**Hand-over after the visit to the bowl feeder line**

The customer builds vibratory bowl feeders and needs the electromagnet that drives them, for new drives and as spares: 3,000 a year. It pulls on a steel armature on the sprung bowl support. The springs are tuned for 120 pulses a second.

**What it fits**
- Armature: flat, upright, 70 mm wide x 40 mm high, its centre 22 mm above the pedestal's top. Running gap 0.4 to 0.6 mm.
- Pedestal: flat steel top with two tapped M10 holes 33 mm apart, on a line 61.5 mm behind the armature's face. It ends 20 mm ahead of that line. Fitters use 25 mm heavy washers.
- Controller: 115 V, 60 Hz, up to 10% over, 1.5 A at most. It has the switch, fuse and current limit, and screw terminals for bare cord ends.

**Targets**
- Peak pull at 115 V: 350 N or more over the whole gap range.
- Gap setting at the pedestal: 1.5 mm each way. Our faces may add no more than 0.2 mm of unevenness to the gap.
- Room, without the cord: 80 mm wide, 85 mm back from the armature, 60 mm above the pedestal's top, and 10 mm below it in front of the pedestal.
- Mass with cord: 1.1 kg.
- Continuous duty in 40 °C air, with oil mist, dust and constant vibration. Winding below 130 °C.
- At least 2 mm of solid insulation between the winding, with its joints, and the outer surface. 1,500 V AC to earth for 60 s; earth bond 0.1 ohm at most.
- Cord: 2 m or more, leaving at the rear, holding a 100 N pull.
- Factory cost: 40 dollars, with tools spread over three years.

**Our means:** machining, sheet metal, welding, painting, presswork, and coil and resin work in house; regular suppliers for castings, forgings, plastics, rubber, springs, extrusions, turned parts and electrical goods.

# The design

**What the pull and the pedestal ask for**

Pull follows the square of the flux, so both half waves of a 60 Hz supply attract. Plain AC therefore gives the 120 pulses a second, with no rectifier and no shading ring.

The least pull wanted is 350 N. The structure must carry the greatest: the smallest gap at 10% over voltage, which I take as 650 N. It acts forwards, 22 mm above the pedestal, without end.

The pedestal begins 41 mm behind the pole faces. A coil centred on the armature will reach below the pedestal's top, so it has to lie wholly ahead of that edge.

**Three poles or two**

A U core needs a yoke as thick as its legs, because the yoke carries all the flux. With 20 mm legs and a 31 mm deep window its back stands 51 mm behind the poles, only 10 mm ahead of the bolts. A washer of 12.5 mm radius then has no seat.

In an E core the flux divides, so the yoke and outer legs need half the width of the centre leg. Its back is at 41 mm. I choose the E.

The centre leg is 20 x 30 mm and the outer legs are 10 x 30 mm. The poles cover 60 x 30 mm, inside the armature's 70 x 40 mm. A 16 mm centre leg at the same flux density would give 0.8 x 420 = 336 N, too little. A core scaled up to a 25 mm leg is 75 mm wide, or 86 mm with the same cover, and adds 0.23 kg of iron even at the same stack height. That breaks both the width and the mass limit.

**Turns: between the current and the window**

The winding has 552 turns of 0.5 mm wire, in 12 layers of 46.

- Peak flux: 115 x 1.414 / (377 x 552) = 0.78 mWb, or 1.30 T over 600 mm².
- Pull if all of it crossed the gap: 1.30² / (2 x 1.257e-6) x 0.0012 m² = 810 N. With 20 to 28% leaking past the gap, 420 to 520 N remain.
- Current: an estimated 1.2 A at a 0.64 mm gap. I rate the magnet at 1.3 A.

Ten layers would raise the current by (12/10)² to about 1.7 A, over the controller's limit. Fourteen layers make the coil 40.5 mm wide in a 40 mm space. Twelve leave 0.95 mm to each outer leg. The even number also brings both wire ends to the same flange.

The mean turn is 133 mm, so 73 m of wire has about 6.4 ohm. At 1.3 A that is 11 W cold and about 13 W warm. With the iron I count on 16 W.

**A foot that holds every sheet**

The core is a stack of about 58 electrical steel sheets, 0.5 mm thick, to keep eddy currents down. A flat plate under the yoke would hold only the lowest sheet, and the rest would hang on the stack's own seams. An angle is better: its upright stands across the sheet edges and its foot runs back over the pedestal.

I use stock 1 1/4 x 3/16 in mild steel angle, 53 mm long. Yoke corners chamfered by 5 mm leave a 1.5 mm groove under each end of the upright. A bead of 1.7 mm throat fills each groove and runs on to the top sheet, since the upright ends 5.25 mm below it.

- Weld: 650 N over two beads of 24.75 x 1.7 mm is 7.7 MPa. The 2.6 mm offset of the pull adds 4.9 MPa. Endless life at this pulsing 12.6 MPa isn't shown: bending at the bead's root must be worked out, and the groove deepened if it governs.
- Angle: 650 N x 17.2 mm / (53 x 4.76² / 6) = 56 MPa where the upright meets the foot. Fatigue governs: doubled for the sharp root, this is 56 ± 56 MPa. With about 120 MPa of endurance and 360 MPa of strength, 56/120 + 56/360 = 0.62, below 1, so it holds.
- Bolts: two at about 17 kN each and a friction of 0.15 hold 5.1 kN, some eight times the pull.

The holes are 14 mm, which gives M10 bolts 2 mm each way. The angle must be ordered with a nearly sharp root, 1 mm in radius; common hot-rolled angle has 3 to 5 mm there. This leaves 14.2 mm of flat seat from the hole's axis toward the upright, so a 25 mm washer lies flat for 1.7 mm of shift that way.

**Sealing the coil**

A varnished coil would leave its turns and joints open to oil mist. A moulded shell filled with resin seals them, but adds a piece and a tool. I cast epoxy straight round the wired magnet in a reusable split mould, which serves the cost aim.

The section is a cross: 71 mm wide shoulders over the core, and 55 mm wide humps above and below over the coil. The lower hump hangs 7.5 mm below the foot's seat and stops 3 mm ahead of the pedestal. The foot leads heat into the feeder's base.

**Cord and earth**

The cord is 3 x 0.75 mm², rated 105 °C. Some 12.5 mm of primed jacket is cast in. A brass ring crimped into the jacket, 7.5 mm across on a 6.5 mm cord, keys it against pull.

The earth lug sits under an M4 screw through the middle of the yoke. The flux parts there, so the hole takes little from its path. The welds carry the earth on to the foot.

**How each piece is made at 3,000 a year**

- Core: 174,000 sheets a year justify a stamping die, with one symmetrical outline. The stack is seam-welded on the yoke, away from the poles.
- Bracket: sawn, then drilled and its toes rounded in one set-up. No press tool, which again serves the cost aim.
- Bobbin: injection moulded in glass-filled nylon, with even walls of about 1 mm and draft.
- Winding: layer wound, then taped.
- Encapsulation: cast under vacuum, with 1 degree of draft toward the poles.
- Bought: cord, splices, sleeves, earth lug, screw, nut, lock washer, ring and ties.

**Order of assembly**

1. Stack and weld the core, weld on the bracket, and paint the bracket before any plastic is near.
2. Crimp the ring on the cord and prime its jacket. Bolt down the earth lug while a spanner still reaches the nut along the bare centre leg.
3. Wind and tape the bobbin, crimp on the splices, push the coil against the yoke and glue it there.
4. Thread the sleeves on the cord's live cores, solder these into the splices and shrink the sleeves over them.
5. Cast and cure.
6. Grind poles and resin in one pass, square to the foot. This removes the errors of stacking and welding from the gap.
7. Test, coil the cord and tie it twice.

**Check against the brief**

- Pulses: met by plain AC at 60 Hz.
- Pull of 350 N: estimated 420 to 520 N; to be tested.
- Current: estimated 1.2 A, about 1.3 A at 10% over voltage; to be tested.
- Gap setting: met. The holes allow 2 mm and the washers lie flat for 1.7 mm, provided that errors in root, thickness and hole position together stay within 0.24 mm.
- Gap evenness: 0.2 degrees over 30 mm is 0.10 mm, plus 0.05 mm of flatness; to be tested.
- Room: met. 71 mm wide, 73.3 mm back from the armature at mid gap, 53.5 mm above the pedestal's top and 7.5 mm below.
- Mass: 0.94 kg estimated; to be weighed.
- Winding temperature: a rise of 32 to 44 K estimated, so up to 84 °C; to be tested.
- Insulation over the winding and its joints: 2.25 mm as drawn at the thinnest place, between the ground face and the wire ends. Grinding depth, bobbin length and the lie of the wires may together take at most 0.25 mm; to be checked on sawn samples.
- Constant vibration: the angle holds by estimate; endless life of the welds is still to be shown.
- 1,500 V, earth bond, sealing and 100 N on the cord: to be tested.
- Cord length: met. Seven turns of 44 mm mean radius take 1.9 m, and the lead-in and tail add more than 0.2 m.
- Cost: not costed. Pieces, labour and tools spread over 9,000 magnets must be priced against the 40 dollars before release.

**Weak spots that remain**

- There is no thermal cut-out. A gap set too wide overloads the winding: an estimated 1.4 A at 0.8 mm and 1.65 A at 1 mm. With no armature about 4.6 A would burn it unless the controller's limit or fuse acts. The fitter must measure the current and set the controller's limit to 1.3 A. I have yet to ask the customer whether it goes that low; if not, the coil needs a cut-out.
- The foot must sit straight on the steel pedestal. On an insulating pad the rise would be about 76 K. That takes the winding to 116 °C in 40 °C air, above the cord's 105 °C rating.
- The armature must never strike the poles. Its greatest stroke is still to be had from the customer.
- A failed magnet is replaced whole.

design.py (build123d, millimetres) builds the pieces and their assembly, and ends with product, the parts list, where each made piece names the folder of its shop programs. Its other words: bodies: what moves as one, the first standing still; joins: how the copies of a body hold; after: joints that move first; flexible: thin and springy; cables: drawn only; order: each copy with the way it comes from, and how far; stands: false if it is held, hung or bolted down; mounted: what a wall, door or bench holds; along: threaded on before the wire is fixed; part_of: the larger machine; in_place: wound, tied or threaded where it sits; yearly: how many are made in a year; spec: the ratings, loads, sizes and flows of such a product; harnesses: wires and cables with their ends, holds and runs, cut to length.

FILE: design.py
"""Drive magnet for a vibratory bowl feeder, 115 V AC, 1.3 A: an E core and its coil, cast in epoxy, on an angle foot."""
from math import cos, radians, sin

from build123d import *


VOLTS, HERTZ, AMPS = 115, 60, 1.3

# Core: some 58 E sheets, stacked to height within 0.25, with the three pole faces at x = 0, drawn as one block
LEG = 10  # outer leg and window; the centre leg is twice as wide
CORE_W = 6 * LEG
CORE_D, WINDOW_D = 41, 31
WELD_CHAMFER = 5  # on the yoke's corners; it leaves a groove under each end of the bracket's upright
STACK, CORE_Z = 30, 14.5
CORE_TOP = CORE_Z + STACK

# Earth: an ISO 7045 M4 screw through a punched hole in the middle of the yoke, where the flux parts; the lock washer under the lug bites through the sheet's coating
EARTH_X = WINDOW_D + LEG / 2
EARTH_D, EARTH_HOLE = 4, 4.5
SCREW_L, HEAD_D, HEAD_H = 35, 8, 3.1
NUT_AF, NUT_H = 7, 2.2
WASHER_BORE, WASHER_T = 4.3, 0.5
LUG_T, LUG_L, LUG_BARREL = 0.8, 11, 4.6
LEAD_ON_YOKE = 8  # how far the earth wire runs along the yoke behind its lug

ANGLE_LEG, ANGLE_T, ANGLE_L, TOE_R = 31.75, 4.76, 53, 2
ROOT_R = 1  # the root is left as the stock comes, nearly sharp
FOOT_Z = 7.5
BOLT_HOLE, BOLT_PITCH, BOLT_GAUGE = 14, 33, 20  # the gauge counts from the heel
WELD_GROOVE = WELD_CHAMFER - (CORE_W - ANGLE_L) / 2
WELD_LAP, WELD_RUN = 1, 2.5  # a bead fills each groove, laps the upright's end and is carried on to the top sheet, so that it ties every sheet

# Coil: grade 2 enamelled wire, within its rated current at air gaps up to 0.64; an even number of layers brings both ends to the slotted flange
LAYERS, LAYER_TURNS, WIRE_D, ENAMELLED_D, BULGE = 12, 46, 0.5, 0.566, 1.1
TURNS, BUILD, WRAP_T = LAYERS * LAYER_TURNS, round(LAYERS * ENAMELLED_D * BULGE, 1), 0.2
BOBBIN_L, BOBBIN_WALL, LEG_PLAY, STACK_PLAY = 29, 1.1, 0.25, 0.4
FLANGE_DRAFT, BORE_DRAFT, BORE_FLARE = 1, 0.5, 0.25  # the bore widens toward both ends
FLANGE_H, FLANGE_RIM, FLANGE_ROOT = BUILD + WRAP_T, 1, 1.15
BORE_W, BORE_H = 2 * LEG + 2 * LEG_PLAY, STACK + 2 * STACK_PLAY
TUBE_W, TUBE_H = BORE_W + 2 * BOBBIN_WALL, BORE_H + 2 * BOBBIN_WALL
WINDING_L = BOBBIN_L - 2 * FLANGE_ROOT
SLOT_W, LEAD_PITCH = 1.5, 8

# Sleeved splices between winding and cord, lying on the coil; each winding end is bared and folded in three to fill its barrel
SPLICE_D, SPLICE_L, FOLDED_D, SLEEVE_D, SLEEVE_L = 2.4, 8, 1.1, 3.4, 14
SPLICE_Y, SPLICE_Z = TUBE_H / 2 + FLANGE_H + SLEEVE_D / 2, 9  # their middle, in the bobbin's frame

# Encapsulation: sizes at the rear, from where it tapers toward the poles
BODY_L, BODY_W, BODY_H, BODY_R = 44, 71, 61, 7
SHOULDER_Z, SHOULDER_H, HUMP_W = 8.5, 45, 55
LIP_L, LIP_W, LIP_R = 6, 70.5, 3  # the lip wraps the angle's heel, flush with the foot; the lower hump ends at it
BODY_DRAFT, EDGE_R = 1, 0.8

# Cord inside the resin: its primed jacket is cast in from the coil's flange on, keyed by a ring that is crimped into it,
# and leaves by a rounded mouth; its cores run over the coil to the splices and the lug
CORD_D, CORD_DROOP, MOUTH_R = 6.5, 12, 1.5
RING_BORE, RING_D, RING_L, RING_AT = 5.9, 7.5, 4, 7  # as crimped; its middle, from the jacket's end
JACKET_START = Vector(WINDOW_D + 0.7, 0, 55)
JACKET_WAY = Vector(cos(radians(CORD_DROOP)), 0, -sin(radians(CORD_DROOP)))
FORK_L, FORK_TO_RING = 3.5, 2.7  # the cores begin to part this far inside the jacket; the free length from there
FORK, JACKET_GRIP = JACKET_START + JACKET_WAY * FORK_L, JACKET_START + JACKET_WAY * RING_AT
LEAD_ROOM, LEAD_BEND, LEAD_Y, LEAD_Z = 3.6, 6, LEAD_PITCH / 2, 54.7
LEAD_WAYS = {
    "L": [(18, -LEAD_Y, LEAD_Z), (23, -LEAD_Y, LEAD_Z), (33, -0.5, LEAD_Z)],
    "N": [(18, LEAD_Y, LEAD_Z), (23, LEAD_Y, LEAD_Z), (33, 0, LEAD_Z)],
    "PE": [(EARTH_X, 10, 46.8), (EARTH_X, 22, 46.8), (22, 22, LEAD_Z), (22, 8.5, LEAD_Z), (33, 0.5, LEAD_Z)],
}
LEAD_LENGTHS = {"L": 19.1, "N": 19.1, "PE": 50}
LEAD_WIRES = {"L": ("0.75 mm2 brown", AMPS), "N": ("0.75 mm2 blue", AMPS), "PE": ("0.75 mm2 green-yellow", 0)}

# Cord outside: coiled in even turns and tied twice, as delivered
HANK = Pos(94, -37, 43) * Rot(Z=-30) * Rot(Y=35) * Rot(Z=-40)
HANK_R, HANK_TURNS, HANK_TWIST, HANK_SPREAD, BUNDLE_R = 44, 8, -82.5, 0.7, 9
TAIL_WAY, JACKET_END = [(66, -84, 37), (42, -65, 57)], Vector(28, -45, 70)
TIPS = {"L": Vector(19, -24, 84), "N": Vector(20, -21, 80), "PE": Vector(24, -22, 84)}
TIP_WAYS = {net: (tip - JACKET_END).normalized() for net, tip in TIPS.items()}
STRANDS_D, STRIPPED = 1.2, 6
TIE_W, TIE_T, TIE_HEAD, TIE_TAIL = 2.5, 1.1, 5, 5
TIE_PASSES = range(1, 2 * HANK_TURNS)
TIE_SHIFT = 22  # degrees that the upper tie sits off the lower one's diameter

# Places
CORE_PLACE = Pos(Z=CORE_Z)
BRACKET_PLACE = Pos(CORE_D, 0, FOOT_Z)
COIL_PLACE = Pos(WINDOW_D - BOBBIN_L, 0, CORE_Z + STACK / 2) * Plane.YZ.location
SPLICE_PLACES = [COIL_PLACE * Pos(side * LEAD_Y, SPLICE_Y, SPLICE_Z) for side in (-1, 1)]
WASHER_PLACE = Pos(EARTH_X, 0, CORE_TOP)
LUG_PLACE = WASHER_PLACE * Pos(Z=WASHER_T)
SCREW_PLACE = LUG_PLACE * Pos(Z=LUG_T)
NUT_PLACE = Pos(EARTH_X, 0, CORE_Z - NUT_H)
RING_PLACE = Plane(JACKET_GRIP, z_dir=JACKET_WAY).location
TIE_PLACES = [HANK * Rot(Z=around) * Pos(HANK_R) * Rot(X=90) * Rot(Z=head) for around, head in ((180 + TIE_SHIFT, -55), (0, -30))]
UPRIGHT, HANGING = (Align.CENTER, Align.CENTER, Align.MIN), (Align.CENTER, Align.CENTER, Align.MAX)


def make_core(stock=0):
    """The welded stack, with that much grinding stock on its poles."""
    with BuildPart() as core:
        with BuildSketch(Pos(-stock)) as sheet:
            Rectangle(CORE_D + stock, CORE_W, align=(Align.MIN, Align.CENTER))
            chamfer(sheet.vertices().group_by(Axis.X)[-1], WELD_CHAMFER)
            with GridLocations(0, 3 * LEG, 1, 2):
                Rectangle(WINDOW_D + stock, LEG, align=(Align.MIN, Align.CENTER), mode=Mode.SUBTRACT)
        extrude(amount=STACK)
        with Locations((EARTH_X, 0)):
            Hole(EARTH_HOLE / 2)
    return core.part


def make_bracket():
    with BuildPart() as bracket:
        with BuildSketch(Plane.XZ) as section:
            Rectangle(ANGLE_LEG, ANGLE_T, align=Align.MIN)
            Rectangle(ANGLE_T, ANGLE_LEG, align=Align.MIN)
            root, *toes = sorted((corner for corner in section.vertices() if min(corner.X, corner.Y) > 1), key=lambda corner: corner.X + corner.Y)
            fillet(toes, TOE_R)
            fillet(root, ROOT_R)
        extrude(amount=ANGLE_L / 2, both=True)
        with Locations((BOLT_GAUGE, 0)), GridLocations(0, BOLT_PITCH, 1, 2):
            Hole(BOLT_HOLE / 2)
    return bracket.part


def coil_outline(build, z=0):
    """The outline at that distance from the bobbin's tube."""
    with BuildSketch(Plane.XY.offset(z)) as outline:
        RectangleRounded(TUBE_W + 2 * build, TUBE_H + 2 * build, BOBBIN_WALL + build)
    return outline.sketch


def spool():
    """The bobbin's outside: a tube and two flanges, which taper for draft."""
    with BuildPart() as outside:
        extrude(coil_outline(0), BOBBIN_L / 2)
        extrude(coil_outline(FLANGE_H), FLANGE_RIM)
        extrude(coil_outline(FLANGE_H, FLANGE_RIM), FLANGE_ROOT - FLANGE_RIM, taper=90 - FLANGE_DRAFT)
        mirror(about=Plane.XY.offset(BOBBIN_L / 2))
    return outside.part


def make_bobbin():
    with BuildPart() as bobbin:
        add(spool())
        with BuildSketch():
            Rectangle(BORE_W + BORE_FLARE, BORE_H + BORE_FLARE)
        half_bore = extrude(amount=BOBBIN_L / 2, taper=BORE_DRAFT, mode=Mode.SUBTRACT)
        mirror(half_bore, Plane.XY.offset(BOBBIN_L / 2), mode=Mode.SUBTRACT)
        with Locations((0, TUBE_H / 2)), GridLocations(LEAD_PITCH, 0, 2, 1):  # lead slots
            Box(SLOT_W, FLANGE_H, FLANGE_ROOT, align=(Align.CENTER, Align.MIN, Align.MIN), mode=Mode.SUBTRACT)
    return bobbin.part


def make_winding():
    """The turns as one solid, with their two ends"""
    with BuildPart() as winding:
        extrude(coil_outline(BUILD, FLANGE_ROOT), WINDING_L)
        extrude(coil_outline(0), BOBBIN_L, mode=Mode.SUBTRACT)
        for side, layer in ((-1, WIRE_D), (1, BUILD - WIRE_D)):  # start and finish run through the slots to the splices
            x, y, z = side * LEAD_Y, TUBE_H / 2 + layer, FLANGE_RIM / 2
            with BuildLine() as lead:
                FilletPolyline((x, y, 2 * FLANGE_ROOT), (x, y, z), (x, SPLICE_Y, z), (x, SPLICE_Y, SPLICE_Z), radius=WIRE_D)
            with BuildSketch(lead.line ^ 0):
                Circle(WIRE_D / 2)
            sweep(path=lead.line)
            with Locations((x, SPLICE_Y, SPLICE_Z)):
                Cylinder(FOLDED_D / 2, SPLICE_L / 2, align=HANGING)
    return winding.part


def make_coil_wrap():
    with BuildPart() as wrap:
        extrude(coil_outline(FLANGE_H, FLANGE_ROOT), WINDING_L)
        extrude(coil_outline(BUILD), BOBBIN_L, mode=Mode.SUBTRACT)
    return wrap.part


def make_splice():
    """Crimped on the winding's folded end and soldered through; the rear half, full of strands and solder, is drawn solid"""
    with BuildPart() as splice:
        Cylinder(SPLICE_D / 2, SPLICE_L)
        Cylinder(FOLDED_D / 2, SPLICE_L / 2, align=HANGING, mode=Mode.SUBTRACT)
    return splice.part


def make_sleeve():
    with BuildPart() as sleeve:
        Cylinder(SLEEVE_D / 2, SLEEVE_L)
        Hole(SPLICE_D / 2)
    return sleeve.part


def make_lock_washer():
    """Pressed flat, without its teeth"""
    with BuildPart() as washer:
        Cylinder(HEAD_D / 2, WASHER_T, align=UPRIGHT)
        Hole(WASHER_BORE / 2)
    return washer.part


def make_earth_screw():
    """Without its cross recess, which the resin fills"""
    with BuildPart() as screw:
        Cylinder(HEAD_D / 2, HEAD_H, align=UPRIGHT)
        fillet(screw.edges().sort_by(Axis.Z)[-1], HEAD_H / 2)
        Cylinder(EARTH_D / 2, SCREW_L, align=HANGING)
    return screw.part


def make_earth_nut():
    with BuildPart() as nut:
        with BuildSketch():
            RegularPolygon(NUT_AF / 2, 6, major_radius=False, rotation=30)
        extrude(amount=NUT_H)
        Hole(EARTH_D / 2)
    return nut.part


def make_cord_ring():
    with BuildPart() as ring:
        Cylinder(RING_D / 2, RING_L)
        Hole(RING_BORE / 2)
    return ring.part


def make_cable_tie():
    inside = BUNDLE_R + CORD_D / 2
    with BuildPart() as tie:
        Cylinder(inside + TIE_T, TIE_W)
        with Locations((inside, 0)):
            Box(TIE_HEAD, TIE_HEAD, TIE_HEAD, align=(Align.MIN, Align.CENTER, Align.CENTER))
            Box(TIE_HEAD + TIE_TAIL, TIE_T, TIE_W, align=(Align.MIN, Align.CENTER, Align.CENTER))
        Hole(inside)
    return tie.part


def coil_room():
    """What the taped coil takes in the resin; the thin films of resin between coil and legs are not drawn"""
    with BuildPart() as room:
        extrude(coil_outline(FLANGE_H), BOBBIN_L)
        Box(CORE_W - 2 * LEG, STACK, BOBBIN_L, align=UPRIGHT)
        add(make_winding())
    return COIL_PLACE * room.part


def wiring_room():
    """What jacket, cores, splices and earth joint take in the resin, which really lies close round them"""
    with BuildPart() as room:
        with Locations(Plane(JACKET_START - JACKET_WAY, z_dir=JACKET_WAY)):
            Cylinder(CORD_D / 2, BODY_L / 2, align=UPRIGHT)
        with Locations(RING_PLACE):
            Cylinder(RING_D / 2, RING_L)
        with Locations(*SPLICE_PLACES):
            Cylinder(SLEEVE_D / 2, SLEEVE_L)
            Box(SLEEVE_D, SLEEVE_D, SLEEVE_L, align=(Align.CENTER, Align.MAX, Align.CENTER))
        with Locations(WASHER_PLACE):
            Cylinder(HEAD_D / 2, JACKET_GRIP.Z - CORE_TOP, align=UPRIGHT)  # the film between screw head and cord is not drawn
            Box(LUG_BARREL, LUG_L, WASHER_T + LUG_BARREL, align=(Align.CENTER, Align.MIN, Align.MIN))
            Box(LEAD_ROOM - 1, LUG_L + LEAD_ON_YOKE, LEAD_ROOM, align=(Align.CENTER, Align.MIN, Align.MIN))
            Cylinder(EARTH_HOLE / 2, STACK, align=HANGING)
        add([SCREW_PLACE * make_earth_screw(), NUT_PLACE * make_earth_nut()])
        for way in LEAD_WAYS.values():
            with BuildLine() as lead:
                FilletPolyline(*way, radius=LEAD_BEND)
            with BuildSketch(lead.line ^ 0):
                Circle(LEAD_ROOM / 2)
            sweep(path=lead.line)
    return room.part


def weld_room():
    """What the two beads between core and bracket take in the resin; the beads themselves are not drawn"""
    with BuildPart() as room:
        with BuildSketch(CORE_PLACE * Pos(CORE_D, ANGLE_L / 2 - WELD_GROOVE)):
            Polygon((0, 0), (0, WELD_GROOVE), (WELD_LAP, WELD_GROOVE), (-WELD_RUN, WELD_RUN), align=None)
        extrude(amount=STACK)
        mirror(about=Plane.XZ)
    return room.part


def resin_inserts(stock=0):
    return {"core": CORE_PLACE * make_core(stock), "bracket": BRACKET_PLACE * make_bracket(), "welds": weld_room(),
            "coil": coil_room(), "wiring": wiring_room()}


def drafted_block(front, rear, width, bottom, top, radius):
    with BuildPart() as block:
        with BuildSketch(Plane.YZ.offset(rear)), Locations((0, (bottom + top) / 2)):
            RectangleRounded(width, top - bottom, radius)
        extrude(amount=front - rear, taper=BODY_DRAFT)
        fillet(block.faces().filter_by(Plane.YZ).edges(), EDGE_R)
    return block.part


def make_encapsulation(stock=0):
    """The casting, with that much grinding stock on its face."""
    with BuildPart() as resin:
        add(drafted_block(-stock, BODY_L, BODY_W, SHOULDER_Z, SHOULDER_Z + SHOULDER_H, BODY_R))  # shoulders, over the core
        add(drafted_block(-stock, BODY_L - LIP_L, HUMP_W, 0, CORE_TOP, BODY_R))  # lower hump, over the coil
        add(drafted_block(-stock, BODY_L, HUMP_W, CORE_Z, BODY_H, BODY_R))  # upper hump, over coil and cord
        with BuildSketch(Plane.YZ.offset(BODY_L)), Locations((0, FOOT_Z)):  # lip
            RectangleRounded(LIP_W, STACK, LIP_R, align=(Align.CENTER, Align.MIN))
        lip = extrude(amount=-LIP_L, mode=Mode.PRIVATE)
        add(lip.fillet(EDGE_R, lip.faces().sort_by(Axis.X)[-1].edges()))
        for insert in resin_inserts(stock).values():
            add(insert, mode=Mode.SUBTRACT)
        fillet(resin.edges().filter_by(GeomType.ELLIPSE).sort_by_distance((BODY_L, 0, JACKET_GRIP.Z))[0], MOUTH_R)
    return resin.part


def hank(turns):
    """Where the coiled cord lies after so many turns; it passes a tie at each half turn, and spreads between them."""
    phase, slot = radians(360 * turns), turns // 1 + min(2 * (turns % 1), 1) - 1
    twist = radians(HANK_TWIST - 360 * slot / HANK_TURNS)
    radius, height = HANK_R + BUNDLE_R * cos(twist), BUNDLE_R * sin(twist) * (1 + HANK_SPREAD * sin(phase) ** 2)
    return (HANK * Rot(Z=180 - 360 * turns + TIE_SHIFT * cos(phase / 2) ** 2) * Pos(radius, 0, height)).position


def cord_run():
    """The cord from the resin through the ties to its free end: each stop with its free length and the points before it."""
    stops = [(f"tie{n}", [hank(n / 2 - k / 8) for k in (3, 2, 1)], hank(n / 2)) for n in TIE_PASSES]
    run, start = ["inner", FORK_TO_RING, "ring"], JACKET_GRIP
    for name, points, end in [*stops, ("outer", TAIL_WAY, JACKET_END)]:
        run += [round(Edge.make_spline([start, *map(Vector, points), end]).length), *points, name]
        start = end
    return run


if __name__ == "__main__":
    splice, sleeve, tie = make_splice(), make_sleeve(), make_cable_tie()
    assembly = Compound(children=[
        CORE_PLACE * make_core(),  # Core-1
        BRACKET_PLACE * make_bracket(),  # Bracket-1
        COIL_PLACE * make_bobbin(),  # Bobbin-1
        COIL_PLACE * make_winding(),  # Winding-1
        COIL_PLACE * make_coil_wrap(),  # Coil wrap-1
        *[place * splice for place in SPLICE_PLACES],  # Splice
        *[place * sleeve for place in SPLICE_PLACES],  # Sleeve
        WASHER_PLACE * make_lock_washer(),  # Lock washer-1
        SCREW_PLACE * make_earth_screw(),  # Earth screw-1
        NUT_PLACE * make_earth_nut(),  # Earth nut-1
        RING_PLACE * make_cord_ring(),  # Cord ring-1
        make_encapsulation(),  # Encapsulation-1
        *[place * tie for place in TIE_PLACES],  # Cable tie
    ])

product = {
    "name": "Vibratory bowl feeder drive magnet, 115 V AC 1.3 A",
    "yearly": 3000,
    "part_of": "vibratory bowl feeder",
    "pieces": {
        "Core": {"folder": "core", "material": "electrical steel M400-50A", "finish": "steel"},
        "Bracket": {"folder": "bracket", "material": "mild steel S235", "finish": "#383a36 paint"},
        "Bobbin": {"folder": "bobbin", "material": "PA6-GF30 V0", "finish": "white plastic"},
        "Winding": {"folder": "winding", "material": "copper winding", "finish": "copper"},
        "Coil wrap": {"folder": "coil_wrap", "material": "insulation winding", "finish": "yellow plastic"},
        "Encapsulation": {"folder": "encapsulation", "material": "cast epoxy", "finish": "#3c3e3a plastic"},
        "Splice": {"bought": "butt splice 0.5 to 1 mm2, tinned copper", "material": "copper", "finish": "tin", "grams": 0.3},
        "Sleeve": {"bought": "heat-shrink sleeve 4.8 x 14, 600 V", "finish": "white plastic", "grams": 0.1},
        "Lock washer": {"bought": "serrated lock washer DIN 6798 A4.3", "material": "spring steel", "finish": "zinc steel", "grams": 0.1},
        "Earth screw": {"bought": f"ISO7045 M{EARTH_D}x{SCREW_L}"},
        "Earth nut": {"bought": f"ISO4035 M{EARTH_D}"},
        "Cord ring": {"bought": "strain relief crimp ring for 6.5 mm cord, 4 long", "material": "brass C260", "finish": "brass", "grams": 0.6},
        "Cable tie": {"bought": "cable tie 2.5 x 140, tail trimmed", "material": "PA6", "finish": "#6a55c8 plastic", "flexible": True, "grams": 0.3},
    },
    "joins": [
        ["Bracket-1", "Core-1", "weld"],  # two TIG beads in the grooves, up the ends of the upright and across all sheets
        ["Bobbin-1", "Core-1", "glue"],  # quick epoxy between rear flange and yoke keeps the coil back from the poles during the pour
        ["Winding-1", "Bobbin-1", "linked"],  # wound on under tension; the resin later soaks in and locks the turns
        ["Coil wrap-1", "Winding-1", "glue"],  # adhesive tape
        *[[f"Splice-{n}", "Winding-1", "crimp"] for n in (1, 2)],
        *[["Encapsulation-1", copy, "overmould"] for copy in ("Core-1", "Bracket-1", "Bobbin-1", "Winding-1", "Cord ring-1")],  # cast round them, not injected
    ],
    "order": [
        {"put": ["Core-1"]},
        {"put": ["Bracket-1"], "from": [1, 0, 0], "travel": 20},
        {"put": ["Lock washer-1"], "from": [0, 0, 1], "travel": 15},
        {"put": ["Earth screw-1"], "from": [0, 0, 1], "travel": 45},  # through the cord's ring lug
        {"put": ["Earth nut-1"], "from": [0, 0, -1], "travel": 15},  # held by a spanner along the bare centre leg
        {"group": "coil", "steps": [
            {"put": ["Bobbin-1"]},
            {"put": ["Winding-1"], "in_place": "wound"},
            {"put": ["Coil wrap-1"], "in_place": "wound"},
            {"put": ["Splice-1", "Splice-2"], "from": [1, 0, 0], "travel": 25},
        ]},
        {"put": ["@coil"], "from": [-1, 0, 0], "travel": 35},
        {"put": ["Sleeve-1", "Sleeve-2"], "from": [1, 0, 0], "travel": 45},  # really threaded on the cores first, slid back and shrunk
        {"put": ["Cord ring-1"], "from": JACKET_WAY, "travel": 20},  # comes crimped on the cord
        {"put": ["Encapsulation-1"], "in_place": "poured"},
        {"put": ["Cable tie-1", "Cable tie-2"], "in_place": "tied"},  # they grip the coiled cord, and nothing else holds them
    ],
    "spec": {
        "volts": VOLTS,
        "watts": 16,  # loss in copper and iron at the rated current, much of it led through the foot into the feeder's base; it draws up to 150 VA
        "grams": 940,
        "mates": [["Bracket-1", f"holes {BOLT_PITCH}"], ["Core-1", "pole faces to the armature"]],
        "loads": [{"on": "Core-1", "newtons": 650, "way": [-1, 0, 0], "at": [0, 0, CORE_Z + STACK / 2]}],  # peak pull at the least gap and 10% over voltage
    },
    "stands": False,
    "mounted": ["Bracket-1"],
    "bodies": {"frame": ["Core-1"]},
    "harnesses": [{
        "name": "Cord",
        "after": "Earth screw-1",
        "ends": {
            "L_in": {"on": "Splice-1", "by": "solder", "at": (SPLICE_PLACES[0] * Pos(Z=SPLICE_L / 2)).position, "out": [1, 0, 0], "after": "@coil"},
            "N_in": {"on": "Splice-2", "by": "solder", "at": (SPLICE_PLACES[1] * Pos(Z=SPLICE_L / 2)).position, "out": [1, 0, 0], "after": "@coil"},
            "PE_in": {"on": "Earth screw-1", "by": f"ring M{EARTH_D}", "at": LUG_PLACE.position, "out": [0, 1, 0], "row": [0, 0, 1]},
            "inner": {"by": "strip", "at": FORK, "along": JACKET_WAY},
            "outer": {"by": "strip", "at": JACKET_END, "along": (JACKET_END - TAIL_WAY[-1]).normalized()},
            **{f"{net}_out": {"by": "open", "at": TIPS[net], "out": -way} for net, way in TIP_WAYS.items()},  # to the feeder's controller, with its switch, fuse and current limit
        },
        "holds": {
            "ring": {"by": "Cord ring-1", "at": JACKET_GRIP, "along": JACKET_WAY, "after": "Cord ring-1"},
            **{f"tie{n}": {"by": f"Cable tie-{n % 2 + 1}", "at": hank(n / 2), "along": Plane(TIE_PLACES[n % 2]).z_dir, "after": "Cable tie-1"}
               for n in TIE_PASSES},
        },
        "runs": [
            *[[f"{net}_in", LEAD_LENGTHS[net], *way[1:-1], "inner"] for net, way in LEAD_WAYS.items()],
            cord_run(),
            *[["outer", round((tip - JACKET_END).length + 1), f"{net}_out"] for net, tip in TIPS.items()],
        ],
        "cables": [{"kind": "3x0.75 UL 2517 105 C PVC cord", "d": CORD_D, "from": "inner", "to": "outer", "amps": AMPS}],
        # Each core is one piece from its splice or lug to its tip; only its lengths outside the jacket are listed
        "wires": [[net, *ends, *wire] for pin, (net, wire) in enumerate(LEAD_WIRES.items(), 1)
                  for ends in ((f"{net}_in.1", f"inner.{pin}"), (f"outer.{pin}", f"{net}_out.1"))],
    }],
    "cables": [{"d": STRANDS_D, "finish": "copper", "through": [["frame", TIPS[net], way], ["frame", TIPS[net] + way * STRIPPED, way]]}
               for net, way in TIP_WAYS.items()],  # the cores' own bare strands at their stripped ends
}
